**Kick-off: strain wave gear unit for the arm's elbow joint**

We build small industrial robot arms and sell them under our own name. The elbow needs a strain wave gear unit between our servo motor and the forearm. A contract maker will supply 6,000 a year, and we want to pay no more than €450 each.

**Duty**
- Reduction is 100 to 1.
- Output torque is 67 Nm rated, 157 Nm at repeated peaks and 284 Nm for a moment in a collision.
- The forearm hangs on the unit with no other bearing. Its tilting moment is 156 Nm, from 1,560 N acting 100 mm out.
- Input speed is 3,500 rpm on average and 5,500 rpm at most. The motor gives 1.1 Nm continuously.
- Backlash at the output stays below 1 arcmin.
- The arm works indoors in any attitude, and grease must not leak.

**Fit**
- At most 120 mm across, 60 mm long and 1.8 kg.
- Arm housing: bore 86 H7, with eight M5 threads on a 96 mm circle. Everything on the output side of that joint must pass through the bore.
- Motor adapter: bore 67 H7, an O-ring of 78 x 2 and eight M5 screws on the same 96 mm circle, midway between the housing's. It is relieved over the housing's screw heads.
- Motor shaft: 14 mm with a 5 mm key. Its shoulder and end screw hold whatever sits on it. It may stand 0.3 mm off the unit's axis.
- Forearm: a 20 mm centring spigot and eight M8 screws on a 42 mm circle. It covers the unit's end and brings its own O-ring.

**Maker**
A precision gear and turning shop. It buys gear cutters in stock modules only, and it has no machine that grinds out-of-round profiles.

# The design

**What the joint asks of the gear**

At 70% efficiency, rated load needs 67 / (100 x 0.7) = 0.96 Nm at the input. Driving against 284 Nm would take 4.1 Nm on the same basis, which sizes the input coupling. On a pitch circle of 63.5 mm, 284 Nm is 284 / 0.03175 = 8.9 kN at the teeth. The forearm adds 156 Nm of tilt and 1,560 N of side load, and neither may reach the thin gear.

**A cup, because the housing bore is only 86**

The flexible gear can be a cup bolted at its centre, or a hat bolted at an outward rim. The hat leaves a wider hollow. But its bolts would stand outside the 66 mm gear room, and a circle of M4 screws takes it to about 80 mm. Inside an 86 mm bore that leaves 3 mm a side for both the running gap and the fixed wall that carries the output bearing's screws. The forearm's screws are on 42 mm anyway, so the cup wins.

The toothed ring is also the housing. A separate ring would need one more joint that holds 284 Nm, in a wall that is already full. From inside to outside come the 66 mm cup room, a 69 mm socket, an O-ring gland of 73.2, M3 screws on 79 and the 85 mm body.

**One row of rollers holds the forearm**

Two ball bearings of 60 mm bore and 10 mm width, side by side, have their centres 10 mm apart. The tilt then puts 156 / 0.010 = 15.6 kN on each, above the static rating of about 11 kN for so thin a bearing. At 20 mm apart it is 7.8 kN, but the pair takes 30 mm of length. Crossed rollers need races 15 mm thick in all, so the pair would stretch the unit from 52 to 67 mm, over the limit.

I use 32 bought rollers of 5 x 4.8 on a 62 mm circle, each turned a right angle to the last, with nylon spacers between. The equivalent static load is 1.56 + 2 x 0.156 / 0.062 = 6.6 kN, against an estimated 15 kN, still to be tested. The output ring is the inner race. The outer vee is split at the roller plane so that the rollers can go in. The rear race's ground nose centres the front race with 0.01 mm of play.

Sixteen M3 screws clamp both races to the housing. The tilt pulls 4 x 156 / (0.079 x 16) = 494 N on the worst one, against about 3.3 kN of preload at 2 Nm.

**Teeth from a stock hob**

The cup has 200 teeth and the ring 202, so the cup falls back two teeth at each input turn: 100 to 1. A form hob would cut double-arc flanks, but the maker has stock modules only. A stock hob of module 0.3, with its teeth thinned by 0.15 mm and its profile shifted outward, gives 200 teeth on the 63.5 circle. The ring's gaps are then shaped to the path of that tooth, which costs nothing extra because a broach is made to order anyway.

In the ball plane the wave generator lifts the rim 0.25 mm. The cup's tips reach a radius of 31.92 + 0.25 = 32.17 and the ring's lie at 31.74, so the teeth engage by 0.43. On the short axis they clear by 31.74 - 31.67 = 0.07. The cup opens like a cone, by 0.18 at the teeth's inner end and 0.32 at the mouth, so its teeth are crowned.

**The cup and its joint**

The cup is 42CrMo4, forged and tempered to 38 HRC before cutting, because a finished wall of 0.35 mm would warp in a quench. Its diaphragm is 0.45. Shear is highest just outside the boss fillet, at 21 mm radius: 284,000 / (2π x 21² x 0.45) = 228 MPa. Bending comes on top twice per input turn, so the cup is shot peened after hobbing.

Eight M6 screws at 15 Nm give about 12.5 kN each. With friction of 0.1 on a 15 mm radius they hold 8 x 12.5 x 0.1 x 15 = 150 Nm. That isn't enough for the 157 Nm peaks, let alone a collision, so six tight 3 mm dowels take the other 134 Nm: 134 / (6 x 0.013) = 1.7 kN each, or 243 MPa. With a quarter less preload it is 2.2 kN. That is 311 MPa in the pin, against about 1,000, and 2,200 / (2 x 1 x 3) = 367 MPa in the boss's 1 mm web beside a screw hole, against about 600. Six tight pins enter only if their holes are in line. Each seat in the output ring is therefore ground through the reamed hole of its own cup, and the two stay together.

**A wave generator that finds its own centre**

At 5,500 rpm a plain oval plug would rub the cup at π x 0.0613 x 5,500 / 60 = 17.7 m/s. A bought flexible ball bearing on an oval cam rolls instead.

A cam fixed to a shaft 0.3 mm off centre would use up the 0.07 mm of tip clearance, so an Oldham disc drives it. The cam's bore of 26 on a 25 mm hub gives 0.5 mm of float. The lugs have 0.04 mm of play in their slots. Over two joints at about 20 mm radius that is 0.004 rad at the input, or 0.14 arcmin at the output.

The maker can't grind an oval, but it can grind eccentric round arcs. The two lobes are ground, to 35° each side of the long axis, and they alone shape the bearing. An arc of 21.92 mm radius, set 0.93 mm off centre, keeps within 0.005 mm of the drawn oval there. The flanks between are milled 0 to 0.04 mm low, and retaining compound fills the gap.

**Processes at 6,000 a year**

The housing ring is sand-cast pearlitic ductile iron. Cut from a steel bar of 110 x 31 it would start at 2.3 kg and end near 0.7 kg. The broach passes right through, since the bore ahead of the teeth is wider than their roots. The bearing rings are forged 100Cr6. Those with threads are hardened only where they run, while the front race has no threads and is hardened through. The Oldham disc is pressed from powder, because its lugs on two faces would be slow to mill. Hub, cam and clamp ring are turned from bar, the rub washer is stamped, and the roller spacers are moulded.

**Keeping 35 g of grease inside**

A 58 x 70 x 4.5 lip seal runs on the output ring. One O-ring lies in the bearing's split and one where the bearing meets the housing. The M8 holes run through the output ring, so the forearm's O-ring closes them. The adapter's ring closes the joint at the motor end, but the motor needs a shaft seal of its own. There are no cables, and the motor shaft fills the centre.

**Building it and taking it apart**

Output ring, rollers and spacers go into the rear race, and the front race is closed with four short M3 screws. Seal, dowels, cup, clamp ring and M6 screws follow. The housing ring then passes over the cup, which is pinched oval. The wave generator goes in last, turning slowly. Two M3 threads in the cup's boss jack it off its dowels.

**Check against the brief**

- Size: met, 107 mm across and 52 mm long, against 120 and 60.
- Mass: met, 1.5 kg against 1.8.
- Ratio: met, 100 to 1, with the output turning against the input.
- Torque: to be tested, for tooth wear, skipping teeth and the cup's fatigue life. The cup joint holds 284 Nm by the sums above.
- Tilting moment: to be tested, with a margin of about two on the estimated static rating.
- Motor torque: 0.96 Nm against 1.1, if efficiency reaches 70%; to be tested.
- Speed: to be tested with the chosen flexible bearing and grease.
- Backlash: to be tested. The coupling gives 0.14 arcmin, and cup and ring are paired 0 to 0.01 mm tight.
- Shaft offset: met, 0.5 mm of float against 0.3.
- Housing, adapter, shaft and forearm fits: met, with pilots of 86 and 67 h7, eight 5.5 mm holes and eight M5 threads on 96 mm, a groove for the 78 x 2 O-ring, a 14 H7 bore with 5 mm keyway, and a 20 H7 bore with eight M8 threads on 42 mm.
- Leakage: to be tested in all attitudes, once the buyer confirms the motor's shaft seal.
- Price: not costed; the maker must quote against €450 before release. The cast ring, stock hob, sintered disc and bought bearing serve it.

The weak spots are my own trades. Cup, wave generator and toothed ring are a measured set, and the cup is also tied to its output ring, so none can be replaced singly. The flanks of the cam rely on the compound, whose hold is to be tested hot and at full speed. The 0.01 mm register play lets the output tilt by an estimated 0.3 arcmin; if the buyer can't allow that, the races must be matched closer. Forearm screws that reach more than 15 mm into the ring would strike the cup, so the arm's drawing has to limit their length.

design.py (build123d, millimetres) builds the pieces and their assembly, and ends with product, the parts list, where each made piece names the folder of its shop programs. Its other words: bodies: what moves as one, the first standing still; joins: how the copies of a body hold; joints: a tree, each at 0 in the pose drawn; flexible: thin and springy; couples: gears, screws, belts and cables; order: each copy with the way it comes from, and how far; show: about six seconds of the product at work; stands: false if it is held, hung or bolted down; mounted: what a wall, door or bench holds; hosted: borne by the machine named in part_of; bends: pressed aside as the other moves; part_of: the larger machine; yearly: how many are made in a year; spec: the ratings, loads, sizes and flows of such a product; tolerances: datums, sizes and fits that matter, by piece.

FILE: design.py
"""Cup-type strain wave gear unit, size 25, ratio 100, with its own crossed roller output bearing.

The circular spline stands still, the wave generator is the input, and the flexspline turns the output ring
backward by two teeth at each input turn. Every piece has its axis along z, which points from output to motor.
The unit is sold without motor, brake, encoder or cable, packed with 35 g of grease. The driven link shuts the
output face and its holes with an O-ring, and the motor adapter shuts the other end with another.
"""

import math

from build123d import *


# Edges
BREAK = 0.3  # small chamfer
LEAD_IN = 0.5  # chamfer of pilots, bores and rims
ROOT_R = 0.4  # radius in turned corners
PILOT_PLAY = 0.02  # comes off each spigot

# Threads: diameter, pitch
M3, M5, M6, M8 = (3, 0.5), (5, 0.8), (6, 1), (8, 1.25)

# Ratings at the output, N m
RATED_TORQUE, PEAK_TORQUE, MOMENTARY_TORQUE, TILTING_MOMENT = 67, 157, 284, 156
EFFICIENCY = 0.7

# Gearing
RATIO = 100
CUP_TEETH = 2 * RATIO
RING_TEETH = CUP_TEETH + 2
WAVE = 0.25  # in the ball plane, the cam lifts the cup's rim by this on its long axis, and lets it in by as much on its short one
MODULE, PRESSURE_ANGLE, SHIFT = 0.3, 14.5, 5.75  # the cup's hob: shifted involutes on a pitch circle of 63.5, in place of a form hob's double arcs
HOB_THINNING = 0.15  # the cup's teeth are this much fuller than standard
# A flank is two arcs through five points, from root to tip, each given as (diameter, width of the gap).
# The ring's is the envelope of the cup's tooth along its whole path, so that a third of the teeth are in mesh at once; its last arc relieves the tip.
CUP_FLANK = (62.8, 0.257), (62.9, 0.345), (63.1, 0.473), (63.5, 0.676), (63.9, 0.863)  # in the ball plane
RING_FLANK = (64.4, 0.171), (64.1, 0.297), (63.8, 0.461), (63.6, 0.633), (63.46, 0.883)
CUP_ROOT_D, RING_ROOT_D, RING_TIP_D = 62.7, 64.48, 63.48
RING_BLANK_D = 63.4  # the broach sizes the tips
# The cup opens like a cone: its teeth rise 0.18 at their inner end and 0.32, one module, at the mouth.
# So flanks and tips are crowned, falling both ways from the ball plane, and the tips pass the ring's with 0.035 or more.
# The hob's depth sets the backlash. Each cup is measured over pins on its own wave generator, and paired with a ring, 0 to 0.01 tight across; the three stay a numbered set.
FLANK_LEAD = 0.17  # degrees
CUP_TIP_D, END_TIP_D = 63.84, 63.7
TEETH_L = 13

# Circular spline, which is the unit's housing; z = 0 is the face that carries the output bearing
BODY_D = 85
BODY_L = 16  # up to the flange
PILOT_D, PILOT_L = 86, 5  # h7, centres the unit in its host
FLANGE_D, FLANGE_T = 107, 10
MOTOR_PILOT_D, MOTOR_PILOT_L = 67, 3  # h7, centres the motor adapter
FLANGE_BACK = BODY_L + FLANGE_T
HOUSING_L = FLANGE_BACK + MOTOR_PILOT_L
CUP_ROOM_D = 66
RECESS_D, RECESS_L = 67, 7  # behind the teeth, where the broach runs out and grease gathers; its sides slope at 45 degrees
MOUNT_PCD, MOUNT_HOLES, MOUNT_HOLE_D = 96, 8, 5.5  # for M5 screws, with as many M5 threads between them
MOTOR_GROOVE_ID, MOTOR_GROOVE_OD, MOTOR_GROOVE_DEPTH = 77.2, 82.6, 1.5  # for the adapter's O-ring 78 x 2
SOCKET_D, SOCKET_DEPTH = 69, 3.5  # H7, takes the rear race's spigot
GLAND_D, GLAND_DEPTH = 73.2, 1.15
JOINT_O_RING = (SOCKET_D, 1.5)  # bore, cord
BODY_THREAD_L, BODY_DRILL_L = 7.5, 9.5

# Crossed roller bearing; z = 0 of both races is the roller plane, where the outer vee is split.
ROLLER_PCD, ROLLERS = 62, 32
ROLLER_D, ROLLER_L, ROLLER_EDGE = 5, 4.8, 0.2  # their grade, in steps of 0.001, sets the preload
VEE = ROLLER_D / math.sqrt(2)  # from a roller's centre to the corners of its square track
RELIEF_W, RELIEF_DEPTH = 0.8, 0.2  # wheel relief at the root of each vee
INNER_SHOULDER_D, OUTER_SHOULDER_D = 61, 63
SPACER_D, SPACER_L, SPACER_CUP_R = 4, 2.4, 2.6
SPACER_WEB = 1  # leaves 1.5 round the whole track: gathered in one place, too little for a spacer to turn over
SPACER_LEAN = 180 / ROLLERS  # seated on two crossed rollers, a spacer leans out of their plane and lies a little inside their circle
SPACER_PCD = ROLLER_PCD * math.cos(math.radians(SPACER_LEAN)) ** 3
FRONT_RACE_T, REAR_RACE_T = 6, 9
COLLAR_D, COLLAR_L = 72.5, 4.5  # holds the lip seal
REAR_SHOULDER_L, SPIGOT_L = 4.5, 3
REGISTER_D, REGISTER_PLAY = 71, 0.01  # the rear race's nose centres the front race; each is ground in one holding with its cone
LAND = 2.5  # the races meet this far behind the roller plane
SPLIT_GLAND_D, SPLIT_GLAND_DEPTH = 74, 0.75
SPLIT_O_RING = (REGISTER_D, 1)
RACE_PCD, RACE_HOLE_D = 79, 3.4
RACE_SCREWS, RACE_SCREW_L = 16, 20  # M3, through both races into the circular spline
SPLIT_SCREWS, SPLIT_SCREW_L = 4, 14  # M3, shut the bearing before it is mounted
SPLIT_SCREW_ANGLE = 1.5 * 360 / RACE_SCREWS

# Output ring; z = 0 is the output face
OUTPUT_D, OUTPUT_T = 58, 15  # the seal runs on it
OUTPUT_FACE_D, OUTPUT_STEP = 54, 0.7  # the step takes the driven link's O-ring
SEAL_LAND_L = 6.5
OUTPUT_BORE_D, OUTPUT_BORE_DEPTH = 20, 12  # H7, centres the driven link
PASSAGE_D = 15
CUP_SPIGOT_L = 5.5  # centres cup and clamp ring
OUTPUT_PCD, OUTPUT_HOLES = 42, 8  # M8
CUP_PCD, CUP_SCREWS, CUP_SCREW_L = 30, 8, 20  # M6
CUP_SCREW_ANGLE = 180 / CUP_SCREWS
DOWEL_PCD, DOWEL_D = 26, 3
DOWEL_L, DOWEL_PRESS = 8, 0.01  # m6, tight in H7 holes of both output ring and cup, so that they share the torque with the screws from the start
DOWEL_DRILL_D, DOWEL_SEAT_L = 2.8, 5  # a dowel is shut in between the end of its ground seat and the clamp ring
# Each seat in the output ring is ground in line through the reamed hole of its own cup; the two are numbered, match-marked and stay together
DOWEL_ANGLES = (45, 90, 135, 225, 270, 315)
JACK_ANGLES = (0, 180)  # M3 threads in the boss that push the cup off its dowels

# Lip seal
SEAL_OD, SEAL_W = 70, COLLAR_L
SEAL_CASE_ID, SEAL_CASE_T = 63.4, 0.5
SEAL_PRESS, SEAL_LIP_PRESS = 0.09, 0.1
GARTER_PCD, GARTER_D, GARTER_AT = OUTPUT_D + 3.4, 1, 3.1

# Flexspline; z = 0 is the boss's face. It is made and drawn round: the wave generator springs it oval.
CUP_L = 34
CUP_BORE_D = 61.3  # H7, takes the flexible bearing
CUP_WALL, DIAPHRAGM_T = 0.35, 0.45
CUP_D = CUP_BORE_D + 2 * CUP_WALL
CUP_CORNER_R, BOSS_FILLET_R, MOUTH_EDGE = 1.2, 1, 0.2
RIM_D, RIM_RAMP_L, TOOTH_RAMP_L = 62.6, 4.5, 0.7  # the wall thickens toward the teeth
BOSS_D, BOSS_T, BOSS_BORE_D, BOSS_HOLE_D = 40, 3, 20, 6.6

# Clamp ring
CLAMP_D, CLAMP_T, CLAMP_EDGE_R = 42, 5, 1.5  # the round edge faces the diaphragm

# Flexible ball bearing; z = 0 is the ball plane
BEARING_BORE_D, BEARING_W = 45.2, 9
BEARING_PCD = (BEARING_BORE_D + CUP_BORE_D) / 2
BEARING_RING_T = 1.5
BEARING_INSET = 2.1  # inside the cup's mouth
BALLS, BALL_D = 23, 6
GROOVE_R = 0.515 * BALL_D
CAGE_T, CAGE_BACK = 4, 4.3
CAGE_PRONG, CAGE_POCKET_D = 1.8, 6.2
BALL_PLANE = CUP_L - BEARING_INSET - BEARING_W / 2  # from the boss's face

# Cam; z = 0 is the ball plane, and its long axis lies along x
CAM_BORE_D = 26
CAM_PLAY = 0.02  # bond gap: the bearing springs onto the long axis, and retaining compound fills the rest
CAM_LONG, CAM_SHORT = BEARING_BORE_D / 2 + WAVE, BEARING_BORE_D / 2 - WAVE - CAM_PLAY  # half axes
CAM_LOBE, CAM_FLANK_UNDER = 35, 0.04  # degrees each side of the long axis; beyond them the flanks lie from 0 to this much under the oval
CAM_SHOULDER_D, CAM_SHOULDER_T = 47.5, 0.9  # seats the bearing's inner ring in the ball plane, and takes its thrust toward the diaphragm
CAM_T = BEARING_W + CAM_SHOULDER_T
CAM_NOSE_D, CAM_NOSE_ANGLE = 44.3, 30  # a round cone, on which the round bearing starts straight and is spread oval
CAM_RELIEF_W = 0.8  # as deep as the nose; the wheel runs out in it, and it takes the compound that the ring wipes along
CAM_SEAT_D, CAM_SEAT_DEPTH = 33, 0.5
SLOT_W, SLOT_DEPTH, SLOT_FROM, SLOT_CORNER_R = 8, 3.2, 16, 2.2  # on the short axis, where the bearing is unloaded

# Oldham coupling
HUB_L, HUB_D = 20.2, 25
COUPLING_D, HUB_FLANGE_T = 43, SLOT_DEPTH
FLOAT = (CAM_BORE_D - HUB_D) / 2  # lets the cam centre itself in the mesh
SHAFT_D, KEY_W, KEY_DEPTH = 14, 5, 2.3  # H7 with keyway to DIN 6885; the motor shaft's shoulder and end screw take the thrust
DISC_D, DISC_T, DISC_BORE_D = 53, 2, 26.5  # its rim keeps the grease in the bearing
LUG_W, LUG_H, LUG_CORNER_R = SLOT_W - 0.04, 2.8, 1
LUG_FROM, LUG_TO = 17.5, 21
WASHER_D, WASHER_BORE_D, WASHER_T = CAM_SEAT_D - 2 * FLOAT, HUB_D + 0.2, 1
CLIP_T, CLIP_GROOVE_D, CLIP_GROOVE_W = 1.2, 23.9, 1.3  # DIN 471 25 x 1.2
CLIP_LUG, CLIP_BACK, CLIP_HOLE_D, CLIP_LUG_W, CLIP_GAP = 4.4, 3, 2, 4, 4.2
END_PLAY = 0.2  # with the circlip's own, keeps the thickest sintered disc free to slide
WASHER_ON_HUB = HUB_FLANGE_T + DISC_T + CAM_T - CAM_SEAT_DEPTH
CLIP_GROOVE_AT = WASHER_ON_HUB + WASHER_T + END_PLAY

# Stations along the axis, from the output face
SEAL_AT = 0.5
RACE_SCREW_AT = SEAL_AT + COLLAR_L
ROLLERS_AT = RACE_SCREW_AT + FRONT_RACE_T
HOUSING_AT = ROLLERS_AT + REAR_RACE_T
CUP_AT = OUTPUT_T
CLAMP_AT = CUP_AT + BOSS_T
CUP_SCREW_AT = CLAMP_AT + CLAMP_T
BALLS_AT = CUP_AT + BALL_PLANE
DISC_AT = BALLS_AT + BEARING_W / 2 - CAM_T - DISC_T
HUB_AT = DISC_AT - HUB_FLANGE_T
WASHER_AT = HUB_AT + WASHER_ON_HUB
CLIP_AT = HUB_AT + CLIP_GROOVE_AT
DOWEL_AT = CUP_AT - DOWEL_SEAT_L - BREAK + (DOWEL_D - DOWEL_DRILL_D) / 2  # its chamfer stands on the step

HOUSING_ANGLE, OUTPUT_ANGLE = 82.5, 5
WAVE_ANGLE = (RING_TEETH * HOUSING_ANGLE - CUP_TEETH * OUTPUT_ANGLE) / 2 % 360  # the long axis lies where teeth face gaps

ON_BASE = (Align.CENTER, Align.CENTER, Align.MIN)


def half_section(*corners):
    """The half section of a round piece, from its corners as (diameter, height)."""
    with BuildSketch(Plane.XZ) as sketch:
        with BuildLine():
            Polyline(*[(d / 2, z) for d, z in corners], close=True)
        make_face()
    return sketch.sketch


def rims(piece, *corners):
    """The round edges of a piece at these (diameter, height)."""
    rounds = piece.edges().filter_by(GeomType.CIRCLE)
    return [e for e in rounds if any(math.hypot(2 * e.radius - d, e.arc_center.Z - z) < 0.001 for d, z in corners)]


def spaced(count, first=0):
    """Angles at even steps round the axis."""
    return [first + k * 360 / count for k in range(count)]


def polar(d, angle):
    return d / 2 * math.cos(math.radians(angle)), d / 2 * math.sin(math.radians(angle))


def mouths(pcd, angles, z, facing):
    """Planes for holes on a circle, in a face at z that looks up (1) or down (-1)."""
    return [Plane((*polar(pcd, a), z), z_dir=(0, 0, facing)) for a in angles]


def track(z):
    """Half section of the rollers' square track, with a relief at the root of each vee."""
    with BuildSketch(Plane.XZ) as sketch:
        with Locations((ROLLER_PCD / 2, z)):
            Rectangle(ROLLER_D, ROLLER_D, rotation=45)
            Rectangle(2 * (VEE + RELIEF_DEPTH), RELIEF_W)
    return sketch.sketch


def tooth_gap(flank, root_d, z=0, flare=0):
    """The section of one gap between teeth, on x; flare widens it by so many degrees a side."""
    left, right = ([polar(d, side * (flare + math.degrees(width / d))) for d, width in flank] for side in (1, -1))
    with BuildSketch(Plane.XY.offset(z)) as gap:
        with BuildLine():
            ThreePointArc(right[0], (root_d / 2, 0), left[0])
            for points in (left, right):
                ThreePointArc(*points[:3])
                ThreePointArc(*points[2:])
            Line(left[-1], right[-1])
        make_face()
    return gap.sketch


def ring_opening():
    """The section of the circular spline's toothed bore; the first gap lies on x."""
    with BuildSketch() as opening:
        Circle(RING_TIP_D / 2)
        with PolarLocations(0, RING_TEETH):
            add(tooth_gap(RING_FLANK, RING_ROOT_D))
    return opening.sketch


def oval(d):
    """Half axes of a circle that the cam has made oval."""
    return d / 2 + WAVE, d / 2 - WAVE


def ball_places():
    long, short = oval(BEARING_PCD)
    return [Pos(long * math.cos(math.radians(a)), short * math.sin(math.radians(a))) * Rot(0, 0, a) for a in spaced(BALLS)]


def slot_pair(width, start, end, corner_r, turn, plane):
    """Two opposite slots or lugs of the coupling."""
    with BuildSketch(plane) as sketch:
        with PolarLocations((start + end) / 2, 2, turn):
            RectangleRounded(end - start, width, corner_r)
    return sketch.sketch


def make_circular_spline():
    pilot_from, teeth_from = BODY_L - PILOT_L, HOUSING_L - TEETH_L
    with BuildPart() as ring:
        revolve(half_section(
            (GLAND_D, 0), (BODY_D, 0), (BODY_D, pilot_from - LEAD_IN), (PILOT_D, pilot_from), (PILOT_D, BODY_L),
            (FLANGE_D, BODY_L), (FLANGE_D, FLANGE_BACK), (MOTOR_PILOT_D, FLANGE_BACK), (MOTOR_PILOT_D, HOUSING_L),
            (RING_BLANK_D, HOUSING_L), (RING_BLANK_D, teeth_from), (RECESS_D, teeth_from - (RECESS_D - RING_BLANK_D) / 2),
            (RECESS_D, teeth_from - RECESS_L + (RECESS_D - CUP_ROOM_D) / 2), (CUP_ROOM_D, teeth_from - RECESS_L),
            (CUP_ROOM_D, SOCKET_DEPTH), (SOCKET_D, SOCKET_DEPTH), (SOCKET_D, GLAND_DEPTH), (GLAND_D, GLAND_DEPTH)), Axis.Z)
        chamfer(rims(ring, (FLANGE_D, BODY_L), (FLANGE_D, FLANGE_BACK)), LEAD_IN)
        chamfer(rims(ring, (BODY_D, 0), (MOTOR_PILOT_D, HOUSING_L), (RING_BLANK_D, HOUSING_L), (SOCKET_D, GLAND_DEPTH)), BREAK)
        fillet(rims(ring, (PILOT_D, BODY_L), (MOTOR_PILOT_D, FLANGE_BACK), (SOCKET_D, SOCKET_DEPTH), (GLAND_D, GLAND_DEPTH)), ROOT_R)
        with BuildSketch(Plane.XY.offset(FLANGE_BACK)):
            Circle(MOTOR_GROOVE_OD / 2)
            Circle(MOTOR_GROOVE_ID / 2, mode=Mode.SUBTRACT)
        extrude(amount=-MOTOR_GROOVE_DEPTH, mode=Mode.SUBTRACT)
        for z, facing in ((BODY_L, -1), (FLANGE_BACK, 1)):
            with Locations(mouths(MOUNT_PCD, spaced(MOUNT_HOLES), z, facing)):
                CounterSinkHole(MOUNT_HOLE_D / 2, MOUNT_HOLE_D / 2 + BREAK, FLANGE_T, 90)
            with Locations(mouths(MOUNT_PCD, spaced(MOUNT_HOLES, 180 / MOUNT_HOLES), z, facing)):
                Hole(M5[0] / 2, FLANGE_T)
        with Locations(mouths(RACE_PCD, spaced(RACE_SCREWS), 0, -1)):
            Hole(M3[0] / 2, BODY_THREAD_L)
            Hole((M3[0] - M3[1]) / 2, BODY_DRILL_L)
        extrude(Pos(0, 0, HOUSING_L) * ring_opening(), TEETH_L + RECESS_L / 2, dir=(0, 0, -1), mode=Mode.SUBTRACT)
    return ring.part


def make_flexspline():
    floor, teeth_from = BOSS_T - DIAPHRAGM_T, CUP_L - TEETH_L
    flare = FLANK_LEAD / (MODULE * CUP_TEETH / 2)  # degrees round the axis, for each mm from the ball plane
    with BuildPart() as cup:
        revolve(half_section(
            (BOSS_BORE_D, 0), (BOSS_D, 0), (BOSS_D, floor), (CUP_D, floor), (CUP_D, teeth_from - TOOTH_RAMP_L - RIM_RAMP_L),
            (RIM_D, teeth_from - TOOTH_RAMP_L), (END_TIP_D, teeth_from), (CUP_TIP_D, BALL_PLANE), (END_TIP_D, CUP_L),
            (CUP_BORE_D, CUP_L), (CUP_BORE_D, BOSS_T), (BOSS_BORE_D, BOSS_T)), Axis.Z)
        fillet(rims(cup, (CUP_D, floor)), CUP_CORNER_R + CUP_WALL)
        fillet(rims(cup, (CUP_BORE_D, BOSS_T)), CUP_CORNER_R)
        fillet(rims(cup, (BOSS_D, floor)), BOSS_FILLET_R)
        chamfer(rims(cup, (BOSS_BORE_D, 0)), LEAD_IN)
        chamfer(rims(cup, (BOSS_D, 0), (END_TIP_D, CUP_L), (CUP_BORE_D, CUP_L)), MOUTH_EDGE)
        with Locations(mouths(CUP_PCD, spaced(CUP_SCREWS, CUP_SCREW_ANGLE), 0, -1)):
            Hole(BOSS_HOLE_D / 2, BOSS_T)
        with Locations(mouths(DOWEL_PCD, DOWEL_ANGLES, 0, -1)):
            CounterSinkHole(DOWEL_D / 2, DOWEL_D / 2 + MOUTH_EDGE, BOSS_T, 90)
        with Locations(mouths(DOWEL_PCD, JACK_ANGLES, 0, -1)):
            Hole(M3[0] / 2, BOSS_T)
        with BuildPart(mode=Mode.PRIVATE) as gap:
            loft([tooth_gap(CUP_FLANK, CUP_ROOT_D, z, flare * abs(z - BALL_PLANE)) for z in (teeth_from - TOOTH_RAMP_L, BALL_PLANE, CUP_L)], ruled=True)
        with PolarLocations(0, CUP_TEETH, 180 / CUP_TEETH):
            add(gap.part, mode=Mode.SUBTRACT)
    return cup.part


def make_clamp_ring():
    with BuildPart() as ring:
        Cylinder(CLAMP_D / 2, CLAMP_T, align=ON_BASE)
        Hole(BOSS_BORE_D / 2)
        fillet(rims(ring, (CLAMP_D, 0)), CLAMP_EDGE_R)
        chamfer(rims(ring, (CLAMP_D, CLAMP_T), (BOSS_BORE_D, 0), (BOSS_BORE_D, CLAMP_T)), BREAK)
        with Locations(mouths(CUP_PCD, spaced(CUP_SCREWS, CUP_SCREW_ANGLE), CLAMP_T, 1)):
            CounterSinkHole(BOSS_HOLE_D / 2, BOSS_HOLE_D / 2 + BREAK, CLAMP_T, 90)
    return ring.part


def make_output_ring():
    spigot_d, end = BOSS_BORE_D - PILOT_PLAY, OUTPUT_T + CUP_SPIGOT_L
    with BuildPart() as ring:
        revolve(half_section(
            (OUTPUT_BORE_D, 0), (OUTPUT_FACE_D, 0), (OUTPUT_FACE_D, OUTPUT_STEP), (OUTPUT_D, OUTPUT_STEP), (OUTPUT_D, SEAL_LAND_L),
            (INNER_SHOULDER_D, SEAL_LAND_L), (INNER_SHOULDER_D, OUTPUT_T), (spigot_d, OUTPUT_T), (spigot_d, end),
            (PASSAGE_D, end), (PASSAGE_D, OUTPUT_BORE_DEPTH), (OUTPUT_BORE_D, OUTPUT_BORE_DEPTH)), Axis.Z)
        chamfer(rims(ring, (OUTPUT_BORE_D, 0), (OUTPUT_D, OUTPUT_STEP), (spigot_d, end)), LEAD_IN)
        chamfer(rims(ring, (INNER_SHOULDER_D, SEAL_LAND_L), (INNER_SHOULDER_D, OUTPUT_T), (PASSAGE_D, end), (PASSAGE_D, OUTPUT_BORE_DEPTH)), BREAK)
        fillet(rims(ring, (OUTPUT_FACE_D, OUTPUT_STEP), (OUTPUT_D, SEAL_LAND_L), (spigot_d, OUTPUT_T), (OUTPUT_BORE_D, OUTPUT_BORE_DEPTH)), ROOT_R)
        revolve(track(ROLLERS_AT), Axis.Z, mode=Mode.SUBTRACT)
        with Locations(mouths(OUTPUT_PCD, spaced(OUTPUT_HOLES), 0, -1)):
            CounterSinkHole(M8[0] / 2, M8[0] / 2 + BREAK, OUTPUT_T, 90)
        with Locations(mouths(CUP_PCD, spaced(CUP_SCREWS, CUP_SCREW_ANGLE), 0, -1)):
            CounterSinkHole(M6[0] / 2, M6[0] / 2 + BREAK, OUTPUT_T, 90)
        with Locations(mouths(DOWEL_PCD, DOWEL_ANGLES, 0, -1)):
            CounterSinkHole(DOWEL_DRILL_D / 2, DOWEL_DRILL_D / 2 + MOUTH_EDGE, OUTPUT_T, 90)
        with Locations(mouths(DOWEL_PCD, DOWEL_ANGLES, OUTPUT_T, 1)):
            CounterSinkHole(DOWEL_D / 2, DOWEL_D / 2 + MOUTH_EDGE, DOWEL_SEAT_L, 90)
    return ring.part


def make_front_race():
    seat, end = -FRONT_RACE_T, -FRONT_RACE_T - COLLAR_L
    floor, gland = -RELIEF_W / 2, LAND - SPLIT_GLAND_DEPTH
    with BuildPart() as race:
        revolve(half_section(
            (OUTER_SHOULDER_D, floor), (REGISTER_D, floor), (REGISTER_D, gland), (SPLIT_GLAND_D, gland), (SPLIT_GLAND_D, LAND), (BODY_D, LAND),
            (BODY_D, seat), (COLLAR_D, seat), (COLLAR_D, end), (SEAL_OD, end), (SEAL_OD, seat), (OUTER_SHOULDER_D, seat)), Axis.Z)
        chamfer(rims(race, (REGISTER_D, gland), (BODY_D, LAND), (BODY_D, seat), (COLLAR_D, end), (SEAL_OD, end), (OUTER_SHOULDER_D, seat)), BREAK)
        fillet(rims(race, (REGISTER_D, floor), (SPLIT_GLAND_D, gland), (COLLAR_D, seat), (SEAL_OD, seat)), ROOT_R)
        revolve(track(0), Axis.Z, mode=Mode.SUBTRACT)
        with Locations(mouths(RACE_PCD, spaced(RACE_SCREWS) + spaced(SPLIT_SCREWS, SPLIT_SCREW_ANGLE), LAND, 1)):
            Hole(RACE_HOLE_D / 2, FRONT_RACE_T + LAND)
    return race.part


def make_rear_race():
    nose_d, spigot_d, end = REGISTER_D - REGISTER_PLAY, SOCKET_D - PILOT_PLAY, REAR_RACE_T + SPIGOT_L
    with BuildPart() as race:
        revolve(half_section(
            (OUTER_SHOULDER_D, 0), (nose_d, 0), (nose_d, LAND), (BODY_D, LAND), (BODY_D, REAR_RACE_T), (spigot_d, REAR_RACE_T), (spigot_d, end),
            (CUP_ROOM_D, end), (CUP_ROOM_D, REAR_SHOULDER_L), (OUTER_SHOULDER_D, REAR_SHOULDER_L)), Axis.Z)
        chamfer(rims(race, (nose_d, 0), (BODY_D, LAND), (BODY_D, REAR_RACE_T), (spigot_d, end), (OUTER_SHOULDER_D, REAR_SHOULDER_L)), BREAK)
        fillet(rims(race, (nose_d, LAND), (spigot_d, REAR_RACE_T), (CUP_ROOM_D, REAR_SHOULDER_L)), ROOT_R)
        revolve(track(0), Axis.Z, mode=Mode.SUBTRACT)
        with Locations(mouths(RACE_PCD, spaced(RACE_SCREWS), LAND, -1)):
            Hole(RACE_HOLE_D / 2, REAR_RACE_T - LAND)
        with Locations(mouths(RACE_PCD, spaced(SPLIT_SCREWS, SPLIT_SCREW_ANGLE), LAND, -1)):
            Hole(M3[0] / 2, REAR_RACE_T - LAND)
    return race.part


def make_roller_spacer():
    """A button with a hollow in each end, the one across the other, for two crossed rollers."""
    with BuildPart() as spacer:
        Cylinder(SPACER_D / 2, SPACER_L)
        for side, lying in ((1, (90, 0, 0)), (-1, (0, 90, 0))):
            with Locations((0, 0, side * (SPACER_WEB / 2 + SPACER_CUP_R))):
                Cylinder(SPACER_CUP_R, 2 * SPACER_D, rotation=lying, mode=Mode.SUBTRACT)
    return spacer.part


def make_cam():
    top, shoulder = BEARING_W / 2, -BEARING_W / 2
    back, nose_l = top - CAM_T, (CAM_SHOULDER_D - CAM_NOSE_D) / 2 / math.tan(math.radians(CAM_NOSE_ANGLE))
    with BuildPart() as cam:
        revolve(half_section(
            (CAM_BORE_D, back), (CAM_SHOULDER_D, back), (CAM_SHOULDER_D, shoulder), (CAM_NOSE_D, shoulder), (CAM_NOSE_D, shoulder + CAM_RELIEF_W),
            (CAM_SHOULDER_D, shoulder + CAM_RELIEF_W), (CAM_SHOULDER_D, top - nose_l), (CAM_NOSE_D, top),
            (CAM_SEAT_D, top), (CAM_SEAT_D, top - CAM_SEAT_DEPTH), (CAM_BORE_D, top - CAM_SEAT_DEPTH)), Axis.Z)
        chamfer(rims(cam, (CAM_SHOULDER_D, back), (CAM_BORE_D, back), (CAM_BORE_D, top - CAM_SEAT_DEPTH)), BREAK)
        with BuildSketch(Plane.XY.offset(shoulder)):
            Circle(CAM_SHOULDER_D)
            Ellipse(CAM_LONG, CAM_SHORT, mode=Mode.SUBTRACT)  # ground on the lobes, which alone shape the bearing; the flanks, which lie in the compound, are milled true to them and never proud
        extrude(amount=BEARING_W, mode=Mode.SUBTRACT)
        for z, side in ((top, 1), (back, -1)):
            face = Plane((0, 0, z), x_dir=(1, 0, 0), z_dir=(0, 0, side))
            extrude(slot_pair(SLOT_W, SLOT_FROM, BEARING_PCD / 2, SLOT_CORNER_R, 90, face), -SLOT_DEPTH, mode=Mode.SUBTRACT)
    return cam.part


def make_oldham_disc(lug_w=LUG_W):
    with BuildPart() as disc:
        Cylinder(DISC_D / 2, DISC_T, align=ON_BASE)
        Hole(DISC_BORE_D / 2)
        extrude(slot_pair(lug_w, LUG_FROM, LUG_TO, LUG_CORNER_R, 0, Plane.XY), -LUG_H)  # slide in the hub
        extrude(slot_pair(lug_w, LUG_FROM, LUG_TO, LUG_CORNER_R, 90, Plane.XY.offset(DISC_T)), LUG_H)  # slide in the cam
        levels = disc.edges().group_by(Axis.Z)
        chamfer(levels[0] + levels[-1], BREAK)
    return disc.part


def make_input_hub():
    with BuildPart() as hub:
        revolve(half_section(
            (SHAFT_D, 0), (COUPLING_D, 0), (COUPLING_D, HUB_FLANGE_T), (HUB_D, HUB_FLANGE_T),
            (HUB_D, CLIP_GROOVE_AT), (CLIP_GROOVE_D, CLIP_GROOVE_AT), (CLIP_GROOVE_D, CLIP_GROOVE_AT + CLIP_GROOVE_W),
            (HUB_D, CLIP_GROOVE_AT + CLIP_GROOVE_W), (HUB_D, HUB_L), (SHAFT_D, HUB_L)), Axis.Z)
        chamfer(rims(hub, (HUB_D, HUB_L), (SHAFT_D, HUB_L), (SHAFT_D, 0)), LEAD_IN)
        chamfer(rims(hub, (COUPLING_D, 0), (COUPLING_D, HUB_FLANGE_T)), BREAK)
        fillet(rims(hub, (HUB_D, HUB_FLANGE_T)), ROOT_R)
        extrude(slot_pair(SLOT_W, SLOT_FROM, BEARING_PCD / 2, SLOT_CORNER_R, 0, Plane.XY), HUB_FLANGE_T, mode=Mode.SUBTRACT)
        Box(SHAFT_D / 2 + KEY_DEPTH, KEY_W, HUB_L, align=(Align.MIN, Align.CENTER, Align.MIN), mode=Mode.SUBTRACT)
    return hub.part


def make_rub_washer():
    with BuildPart() as washer:
        Cylinder(WASHER_D / 2, WASHER_T, align=ON_BASE)
        Hole(WASHER_BORE_D / 2)
    return washer.part


# Bought parts


def make_bearing_ring(bore_d, side):
    """The inner (-1) or outer (1) ring of the flexible bearing: oval, as it sits on the cam."""
    with BuildPart() as ring:
        with BuildSketch():
            Ellipse(*oval(bore_d + 2 * BEARING_RING_T))
            Ellipse(*oval(bore_d), mode=Mode.SUBTRACT)
        extrude(amount=BEARING_W / 2, both=True)
        seat_edges = ring.edges().filter_by(GeomType.ELLIPSE).sort_by(SortBy.LENGTH)[::side][-2:]
        chamfer(seat_edges, BREAK)
        groove_long, groove_short = oval(BEARING_PCD + side * (BALL_D - 2 * GROOVE_R))
        with BuildSketch(Plane.XZ):
            with Locations((groove_long, 0)):
                Circle(GROOVE_R)
        sweep(path=Edge.make_ellipse(groove_long, groove_short), is_frenet=True, mode=Mode.SUBTRACT)
    return ring.part


def make_bearing_inner_ring():
    return make_bearing_ring(BEARING_BORE_D, -1)


def make_bearing_outer_ring():
    return make_bearing_ring(CUP_BORE_D - 2 * BEARING_RING_T, 1)


def make_bearing_cage():
    """A crown that snaps over the balls, its closed back toward the cup's mouth."""
    with BuildPart() as cage:
        with BuildSketch(Plane.XY.offset(-CAGE_PRONG)):
            Ellipse(*oval(BEARING_PCD + CAGE_T))
            Ellipse(*oval(BEARING_PCD - CAGE_T), mode=Mode.SUBTRACT)
        extrude(amount=CAGE_PRONG + CAGE_BACK)
        with Locations(ball_places()):
            Cylinder(CAGE_POCKET_D / 2, 2 * CAGE_T, rotation=(0, 90, 0), mode=Mode.SUBTRACT)
    return cage.part


def make_bearing_ball():
    with BuildPart() as ball:
        Sphere(BALL_D / 2)
    return ball.part


def make_roller():
    with BuildPart() as roller:
        Cylinder(ROLLER_D / 2, ROLLER_L)
        chamfer(roller.edges().filter_by(GeomType.CIRCLE), ROLLER_EDGE)
    return roller.part


def make_seal_case():
    outside = SEAL_OD + SEAL_PRESS
    with BuildPart() as case:
        revolve(half_section(
            (SEAL_CASE_ID, 0), (outside, 0), (outside, SEAL_W), (SEAL_OD - 2 * SEAL_CASE_T, SEAL_W),
            (SEAL_OD - 2 * SEAL_CASE_T, SEAL_CASE_T), (SEAL_CASE_ID, SEAL_CASE_T)), Axis.Z)
        fillet(rims(case, (outside, 0)), SEAL_CASE_T)
        chamfer(rims(case, (outside, SEAL_W)), BREAK)
    return case.part


def make_seal_lip():
    """Bonded to the case; the edge bears on the output ring, its steep side toward the grease."""
    lining = SEAL_OD - 2 * SEAL_CASE_T
    with BuildPart() as lip:
        revolve(half_section(
            (SEAL_CASE_ID, 0.1), (SEAL_CASE_ID, SEAL_CASE_T), (lining, SEAL_CASE_T), (lining, 1), (OUTPUT_D + 3.6, 1), (OUTPUT_D + 2.8, 1.8),
            (GARTER_PCD, 2.3), (GARTER_PCD, 4.1), (OUTPUT_D + 1.4, 4.1), (OUTPUT_D - 2 * SEAL_LIP_PRESS, 3.3),
            (OUTPUT_D + 1.4, 1.6), (OUTPUT_D + 0.2, 0.9), (OUTPUT_D + 0.6, 0.1)), Axis.Z)
        with Locations((0, 0, GARTER_AT)):
            Torus(GARTER_PCD / 2, GARTER_D / 2, mode=Mode.SUBTRACT)
    return lip.part


def make_seal_spring():
    with BuildPart() as spring:
        Torus(GARTER_PCD / 2, GARTER_D / 2)
    return spring.part


def make_o_ring(bore, cord):
    with BuildPart() as ring:
        Torus((bore + cord) / 2, cord / 2)
    return ring.part


def make_circlip():
    inner, across = CLIP_GROOVE_D / 2, (CLIP_GAP + CLIP_LUG_W) / 2
    hanging = (Align.CENTER, Align.MAX)
    with BuildPart() as clip:
        with BuildSketch() as flat:
            with Locations((0, 0.2 * CLIP_BACK)):
                Circle(inner + 0.8 * CLIP_BACK)
            with Locations((-across, -0.6 * inner), (across, -0.6 * inner)):
                Rectangle(CLIP_LUG_W, inner + CLIP_LUG, align=hanging)
            Circle(inner + CLIP_LUG, mode=Mode.INTERSECT)
            Circle(inner, mode=Mode.SUBTRACT)
            Rectangle(CLIP_GAP, inner + 2 * CLIP_LUG, align=hanging, mode=Mode.SUBTRACT)
            fillet(flat.vertices(), 0.15 * CLIP_BACK)
            down = math.sqrt((inner + CLIP_LUG - CLIP_HOLE_D) ** 2 - across**2)
            with Locations((-across, -down), (across, -down)):
                Circle(CLIP_HOLE_D / 2, mode=Mode.SUBTRACT)
        extrude(amount=CLIP_T)
    return clip.part


def make_dowel():
    with BuildPart() as pin:
        Cylinder((DOWEL_D + DOWEL_PRESS) / 2, DOWEL_L, align=ON_BASE)
        chamfer(pin.edges().filter_by(GeomType.CIRCLE), BREAK)
    return pin.part


def make_cap_screw(thread, length):
    """ISO 4762; the head stands on z = 0."""
    d = thread[0]
    head_d, key = {M3: (5.5, 2.5), M6: (10, 5)}[thread]
    with BuildPart() as screw:
        revolve(half_section((0, -length), (d, -length), (d, 0), (head_d, 0), (head_d, d), (0, d)), Axis.Z)
        chamfer(rims(screw, (d, -length), (head_d, d)), d / 10)
        with BuildSketch(Plane.XY.offset(d)):
            RegularPolygon(key / 2, 6, major_radius=False)
        extrude(amount=-0.55 * d, mode=Mode.SUBTRACT)
    return screw.part


AXIS_HEIGHT = FLANGE_D / 2
UNIT = Pos(0, 0, AXIS_HEIGHT) * Rot(-90, 0, 0)
FIXED, OUTPUT, INPUT = (UNIT * Rot(0, 0, angle) for angle in (HOUSING_ANGLE, OUTPUT_ANGLE, WAVE_ANGLE))


def on_circle(frame, pcd, angles, z):
    return [frame * Pos(*polar(pcd, a), z) for a in angles]


def in_track(pcd, first=0, lean=0):
    """Places round the roller track, z along it, each turned a right angle against the last and leaning the other way."""
    return [UNIT * Rot(0, 0, a) * Pos(pcd / 2, 0, ROLLERS_AT) * Rot(-90 - lean * (-1) ** k, 0, 0) * Rot(0, 0, 45 + 90 * k)
            for k, a in enumerate(spaced(ROLLERS, first))]


if __name__ == "__main__":
    roller, spacer, ball, dowel = make_roller(), make_roller_spacer(), make_bearing_ball(), make_dowel()
    race_screw, split_screw, cup_screw = make_cap_screw(M3, RACE_SCREW_L), make_cap_screw(M3, SPLIT_SCREW_L), make_cap_screw(M6, CUP_SCREW_L)
    head_out = Rot(180, 0, 0)
    assembly = Compound(children=[
        FIXED * Pos(0, 0, HOUSING_AT) * make_circular_spline(),  # Circular spline-1
        FIXED * Pos(0, 0, ROLLERS_AT) * make_rear_race(),  # Rear race-1
        FIXED * Pos(0, 0, ROLLERS_AT) * make_front_race(),  # Front race-1
        FIXED * Pos(0, 0, HOUSING_AT + GLAND_DEPTH / 2) * make_o_ring(*JOINT_O_RING),  # Joint O-ring-1
        FIXED * Pos(0, 0, ROLLERS_AT + LAND - SPLIT_GLAND_DEPTH / 2) * make_o_ring(*SPLIT_O_RING),  # Split O-ring-1
        *[place * head_out * race_screw for place in on_circle(FIXED, RACE_PCD, spaced(RACE_SCREWS), RACE_SCREW_AT)],  # Race screw
        *[place * head_out * split_screw for place in on_circle(FIXED, RACE_PCD, spaced(SPLIT_SCREWS, SPLIT_SCREW_ANGLE), RACE_SCREW_AT)],  # Split screw
        FIXED * Pos(0, 0, SEAL_AT) * make_seal_case(),  # Seal case-1
        FIXED * Pos(0, 0, SEAL_AT) * make_seal_lip(),  # Seal lip-1
        FIXED * Pos(0, 0, SEAL_AT + GARTER_AT) * make_seal_spring(),  # Seal garter-1
        *[place * Rot(0, 90, 0) * roller for place in in_track(ROLLER_PCD)],  # Roller
        *[place * spacer for place in in_track(SPACER_PCD, 180 / ROLLERS, SPACER_LEAN)],  # Roller spacer
        OUTPUT * make_output_ring(),  # Output ring-1
        *[place * dowel for place in on_circle(OUTPUT, DOWEL_PCD, DOWEL_ANGLES, DOWEL_AT)],  # Dowel
        OUTPUT * Pos(0, 0, CUP_AT) * make_flexspline(),  # Flexspline-1
        OUTPUT * Pos(0, 0, CLAMP_AT) * make_clamp_ring(),  # Clamp ring-1
        *[place * cup_screw for place in on_circle(OUTPUT, CUP_PCD, spaced(CUP_SCREWS, CUP_SCREW_ANGLE), CUP_SCREW_AT)],  # Cup screw
        INPUT * Pos(0, 0, BALLS_AT) * make_bearing_outer_ring(),  # Wave bearing outer ring-1
        INPUT * Pos(0, 0, BALLS_AT) * make_bearing_inner_ring(),  # Wave bearing inner ring-1
        INPUT * Pos(0, 0, BALLS_AT) * make_bearing_cage(),  # Wave bearing cage-1
        *[INPUT * Pos(0, 0, BALLS_AT) * place * ball for place in ball_places()],  # Wave bearing ball
        INPUT * Pos(0, 0, BALLS_AT) * make_cam(),  # Cam-1
        INPUT * Pos(0, 0, DISC_AT) * make_oldham_disc(),  # Oldham disc-1
        INPUT * Pos(0, 0, HUB_AT) * make_input_hub(),  # Input hub-1
        INPUT * Pos(0, 0, WASHER_AT) * make_rub_washer(),  # Rub washer-1
        INPUT * Pos(0, 0, CLIP_AT + CLIP_GROOVE_W - CLIP_T) * make_circlip(),  # Circlip-1
    ])


def copies(name, count):
    return [f"{name}-{k + 1}" for k in range(count)]


def put(names, way, travel):
    return {"put": names, "from": way, "travel": travel}


def track_loading():
    """Spacers and rollers go in by turns, at a slant through the open side of the track, and are pushed up to the last.
    The roller that closes the circle slides in along its own axis."""
    names = [name for pair in zip(copies("Roller", ROLLERS), copies("Roller spacer", ROLLERS)) for name in pair]
    steps = []
    for name, a in zip(names, spaced(2 * ROLLERS)):
        (x, y), (u, v) = polar(20, a), polar(2.4, a + 91)
        steps.append({"put": [name], "path": [[u, 0, -v], [x, -10, -y]]})
    return [*steps[1:], put(names[:1], [1, -1, 0], 14)]


FRONT, BACK = [0, -1, 0], [0, 1, 0]
WAVE_BEARING = f"flexible ball bearing {BEARING_BORE_D} x {CUP_BORE_D} x {BEARING_W}, P4, for a strain wave gear"
LIP_SEAL = f"thin-section rotary shaft seal {OUTPUT_D} x {SEAL_OD} x {SEAL_W}, metal case, nbr"
LOAD_ARM = 100  # of the driven link's load, from the roller plane
WAVE_BEARING_PARTS = ["Wave bearing inner ring-1", "Wave bearing outer ring-1", "Wave bearing cage-1", *copies("Wave bearing ball", BALLS)]

product = {
    "name": "Strain wave gear unit, cup type, size 25, 100 to 1",
    "yearly": 6000,
    "pieces": {
        # The ring's iron is pearlitic, EN-GJS-700-2 at 240 to 300 HB.
        "Circular spline": {"folder": "circular_spline", "material": "ductile iron", "finish": "bright steel"},
        "Flexspline": {"folder": "flexspline", "material": "alloy steel 42CrMo4", "finish": "bright steel", "flexible": True},
        "Clamp ring": {"folder": "clamp_ring", "material": "steel C45", "finish": "bright steel"},
        "Output ring": {"folder": "output_ring", "material": "bearing steel 100Cr6", "finish": "ground steel"},
        "Front race": {"folder": "front_race", "material": "bearing steel 100Cr6", "finish": "ground steel"},
        "Rear race": {"folder": "rear_race", "material": "bearing steel 100Cr6", "finish": "ground steel"},
        "Roller spacer": {"folder": "roller_spacer", "material": "PA6", "finish": "white plastic"},
        "Cam": {"folder": "cam", "material": "alloy steel 42CrMo4", "finish": "bright steel"},
        "Oldham disc": {"folder": "oldham_disc", "material": "sintered steel", "finish": "grey steel"},
        "Input hub": {"folder": "input_hub", "material": "steel C45", "finish": "bright steel"},
        "Rub washer": {"folder": "rub_washer", "material": "spring steel", "finish": "bright steel"},
        "Wave bearing inner ring": {"bought": WAVE_BEARING, "material": "bearing steel", "finish": "ground steel", "grams": 14},
        "Wave bearing outer ring": {"bought": WAVE_BEARING, "material": "bearing steel", "finish": "ground steel", "grams": 18},
        "Wave bearing cage": {"bought": WAVE_BEARING, "material": "PA6", "finish": "#3c3e46 plastic", "grams": 2},
        "Wave bearing ball": {"bought": WAVE_BEARING, "material": "bearing steel", "finish": "polished steel", "grams": 0.9},
        "Roller": {"bought": f"cylindrical bearing roller {ROLLER_D} x {ROLLER_L}, hardened and ground", "material": "bearing steel", "finish": "polished steel", "grams": 0.73},
        "Seal case": {"bought": LIP_SEAL, "material": "steel", "finish": "brass", "grams": 6},  # steel with a yellow coat
        "Seal lip": {"bought": LIP_SEAL, "material": "rubber NBR", "finish": "black rubber", "grams": 1.7},
        "Seal garter": {"bought": LIP_SEAL, "material": "spring steel", "finish": "bright steel", "grams": 0.5},
        "Joint O-ring": {"bought": "ORING {}x{}".format(*JOINT_O_RING), "material": "rubber NBR"},
        "Split O-ring": {"bought": "ORING {}x{}".format(*SPLIT_O_RING), "material": "rubber NBR"},
        # All screws are class 12.9 and set with threadlocker on degreased joint faces: M3 at 2 N m, M6 at 15 N m.
        "Race screw": {"bought": f"ISO4762 M3x{RACE_SCREW_L}", "finish": "blackened steel"},
        "Split screw": {"bought": f"ISO4762 M3x{SPLIT_SCREW_L}", "finish": "blackened steel"},
        "Cup screw": {"bought": f"ISO4762 M6x{CUP_SCREW_L}", "finish": "blackened steel"},
        "Dowel": {"bought": f"hardened dowel pin {DOWEL_D} m6 x {DOWEL_L}, steel, ISO 8734", "material": "hardened steel, 60 HRC", "finish": "ground steel", "grams": 0.44},
        "Circlip": {"bought": "shaft circlip DIN 471 25 x 1.2, groove 23.9 x 1.3", "material": "spring steel", "finish": "blackened spring steel", "grams": 1.8},
    },
    # The outer ring's oval goes round with the cam, while its steel stays with the cup; disc and cam slide by as much as the motor's shaft is off centre
    "bodies": {
        "housing": ["Circular spline-1"],
        "output": ["Output ring-1", "Flexspline-1", "Clamp ring-1", *copies("Dowel", len(DOWEL_ANGLES)), *copies("Cup screw", CUP_SCREWS)],
        "wave generator": ["Input hub-1", "Oldham disc-1", "Cam-1", "Rub washer-1", "Circlip-1", *WAVE_BEARING_PARTS],
    },
    "joins": [
        ["Seal case-1", "Front race-1", "press"],
        ["Wave bearing inner ring-1", "Cam-1", "glue"],  # anaerobic retaining compound
        ["Circlip-1", "Input hub-1", "snap"],
        *[[pin, piece, "press"] for pin in copies("Dowel", len(DOWEL_ANGLES)) for piece in ("Output ring-1", "Flexspline-1")],
    ],
    "tolerances": {"together": [["Flexspline", "Output ring"]]},  # the six dowel holes
    "joints": [
        {"name": "input", "type": "hinge", "on": "housing", "moves": "wave generator", "at": [0, BALLS_AT, AXIS_HEIGHT], "axis": BACK, "hosted": True},  # on the motor's shaft
        {"name": "output", "type": "hinge", "on": "housing", "moves": "output", "at": [0, ROLLERS_AT, AXIS_HEIGHT], "axis": BACK},
    ],
    # The oval bearing drives the cup: it bends the cup's 200 teeth into the fixed ring's 202 at two opposite places, and they fall back by two at each turn.
    # The cup is drawn round, as it is made, and so into the bearing and the teeth that bend it
    "couples": [{"follows": "output", "drive": "input", "ratio": (CUP_TEETH - RING_TEETH) / CUP_TEETH, "between": ["Flexspline-1", "Wave bearing outer ring-1"]}],
    "bends": [["Flexspline-1", "Wave bearing outer ring-1"], ["Flexspline-1", "Circular spline-1"]],
    "order": [
        {"put": ["Rear race-1"]},
        put(["Split O-ring-1"], FRONT, 10),
        put(["Output ring-1"], FRONT, 30),
        *track_loading(),
        put(["Front race-1"], FRONT, 20),
        put(copies("Split screw", SPLIT_SCREWS), FRONT, 20),
        put(["Seal case-1", "Seal lip-1", "Seal garter-1"], FRONT, 15),
        put(copies("Dowel", len(DOWEL_ANGLES)), BACK, 20),
        put(["Flexspline-1"], BACK, 20),
        put(["Clamp ring-1"], BACK, 40),
        put(copies("Cup screw", CUP_SCREWS), BACK, 55),
        put(["Joint O-ring-1"], BACK, 40),
        put(["Circular spline-1"], BACK, 40),  # the cup is pinched oval for the teeth to enter
        put(copies("Race screw", RACE_SCREWS), FRONT, 30),
        {"group": "cam", "steps": [  # bonded, cured and wiped clean before it meets the coupling
            {"put": ["Cam-1"]},
            put(WAVE_BEARING_PARTS, BACK, 15),
        ]},
        {"group": "wave generator", "steps": [
            {"put": ["Input hub-1"]},
            put(["Oldham disc-1"], BACK, 25),
            put(["@cam"], BACK, 25),
            put(["Rub washer-1"], BACK, 15),
            put(["Circlip-1"], BACK, 15),
        ]},
        put(["@wave generator"], BACK, 30),  # it goes in turning slowly, on the motor's shaft, which then holds it in place
    ],
    "show": [
        {"move": {"input": 720}, "seconds": 2, "steady": True},
        {"move": {"input": 90 * RATIO}, "seconds": 4, "steady": True},
    ],
    "stands": False,
    "mounted": ["Circular spline-1"],
    "part_of": "robot joint with its servo motor",
    "spec": {
        "size": [FLANGE_D, HUB_AT + HUB_L, FLANGE_D],
        "grams": 1500,
        "mates": [["Circular spline-1", f"PCD {MOUNT_PCD}"], ["Output ring-1", f"PCD {OUTPUT_PCD}"]],
        "work": [{"drive": "input", "by": "motor", "out": "output", "travel": 360 / RATIO,
                  "newtons": 1000 * RATED_TORQUE, "rated": round(1000 * RATED_TORQUE / RATIO / EFFICIENCY)}],
        "loads": [{"joint": "output", "newton_metres": PEAK_TORQUE}, {"joint": "output", "newton_metres": MOMENTARY_TORQUE},
                  {"on": "Output ring-1", "newtons": 1000 * TILTING_MOMENT / LOAD_ARM, "way": [0, 0, -1], "at": [0, ROLLERS_AT - LOAD_ARM, AXIS_HEIGHT]}],
    },
}
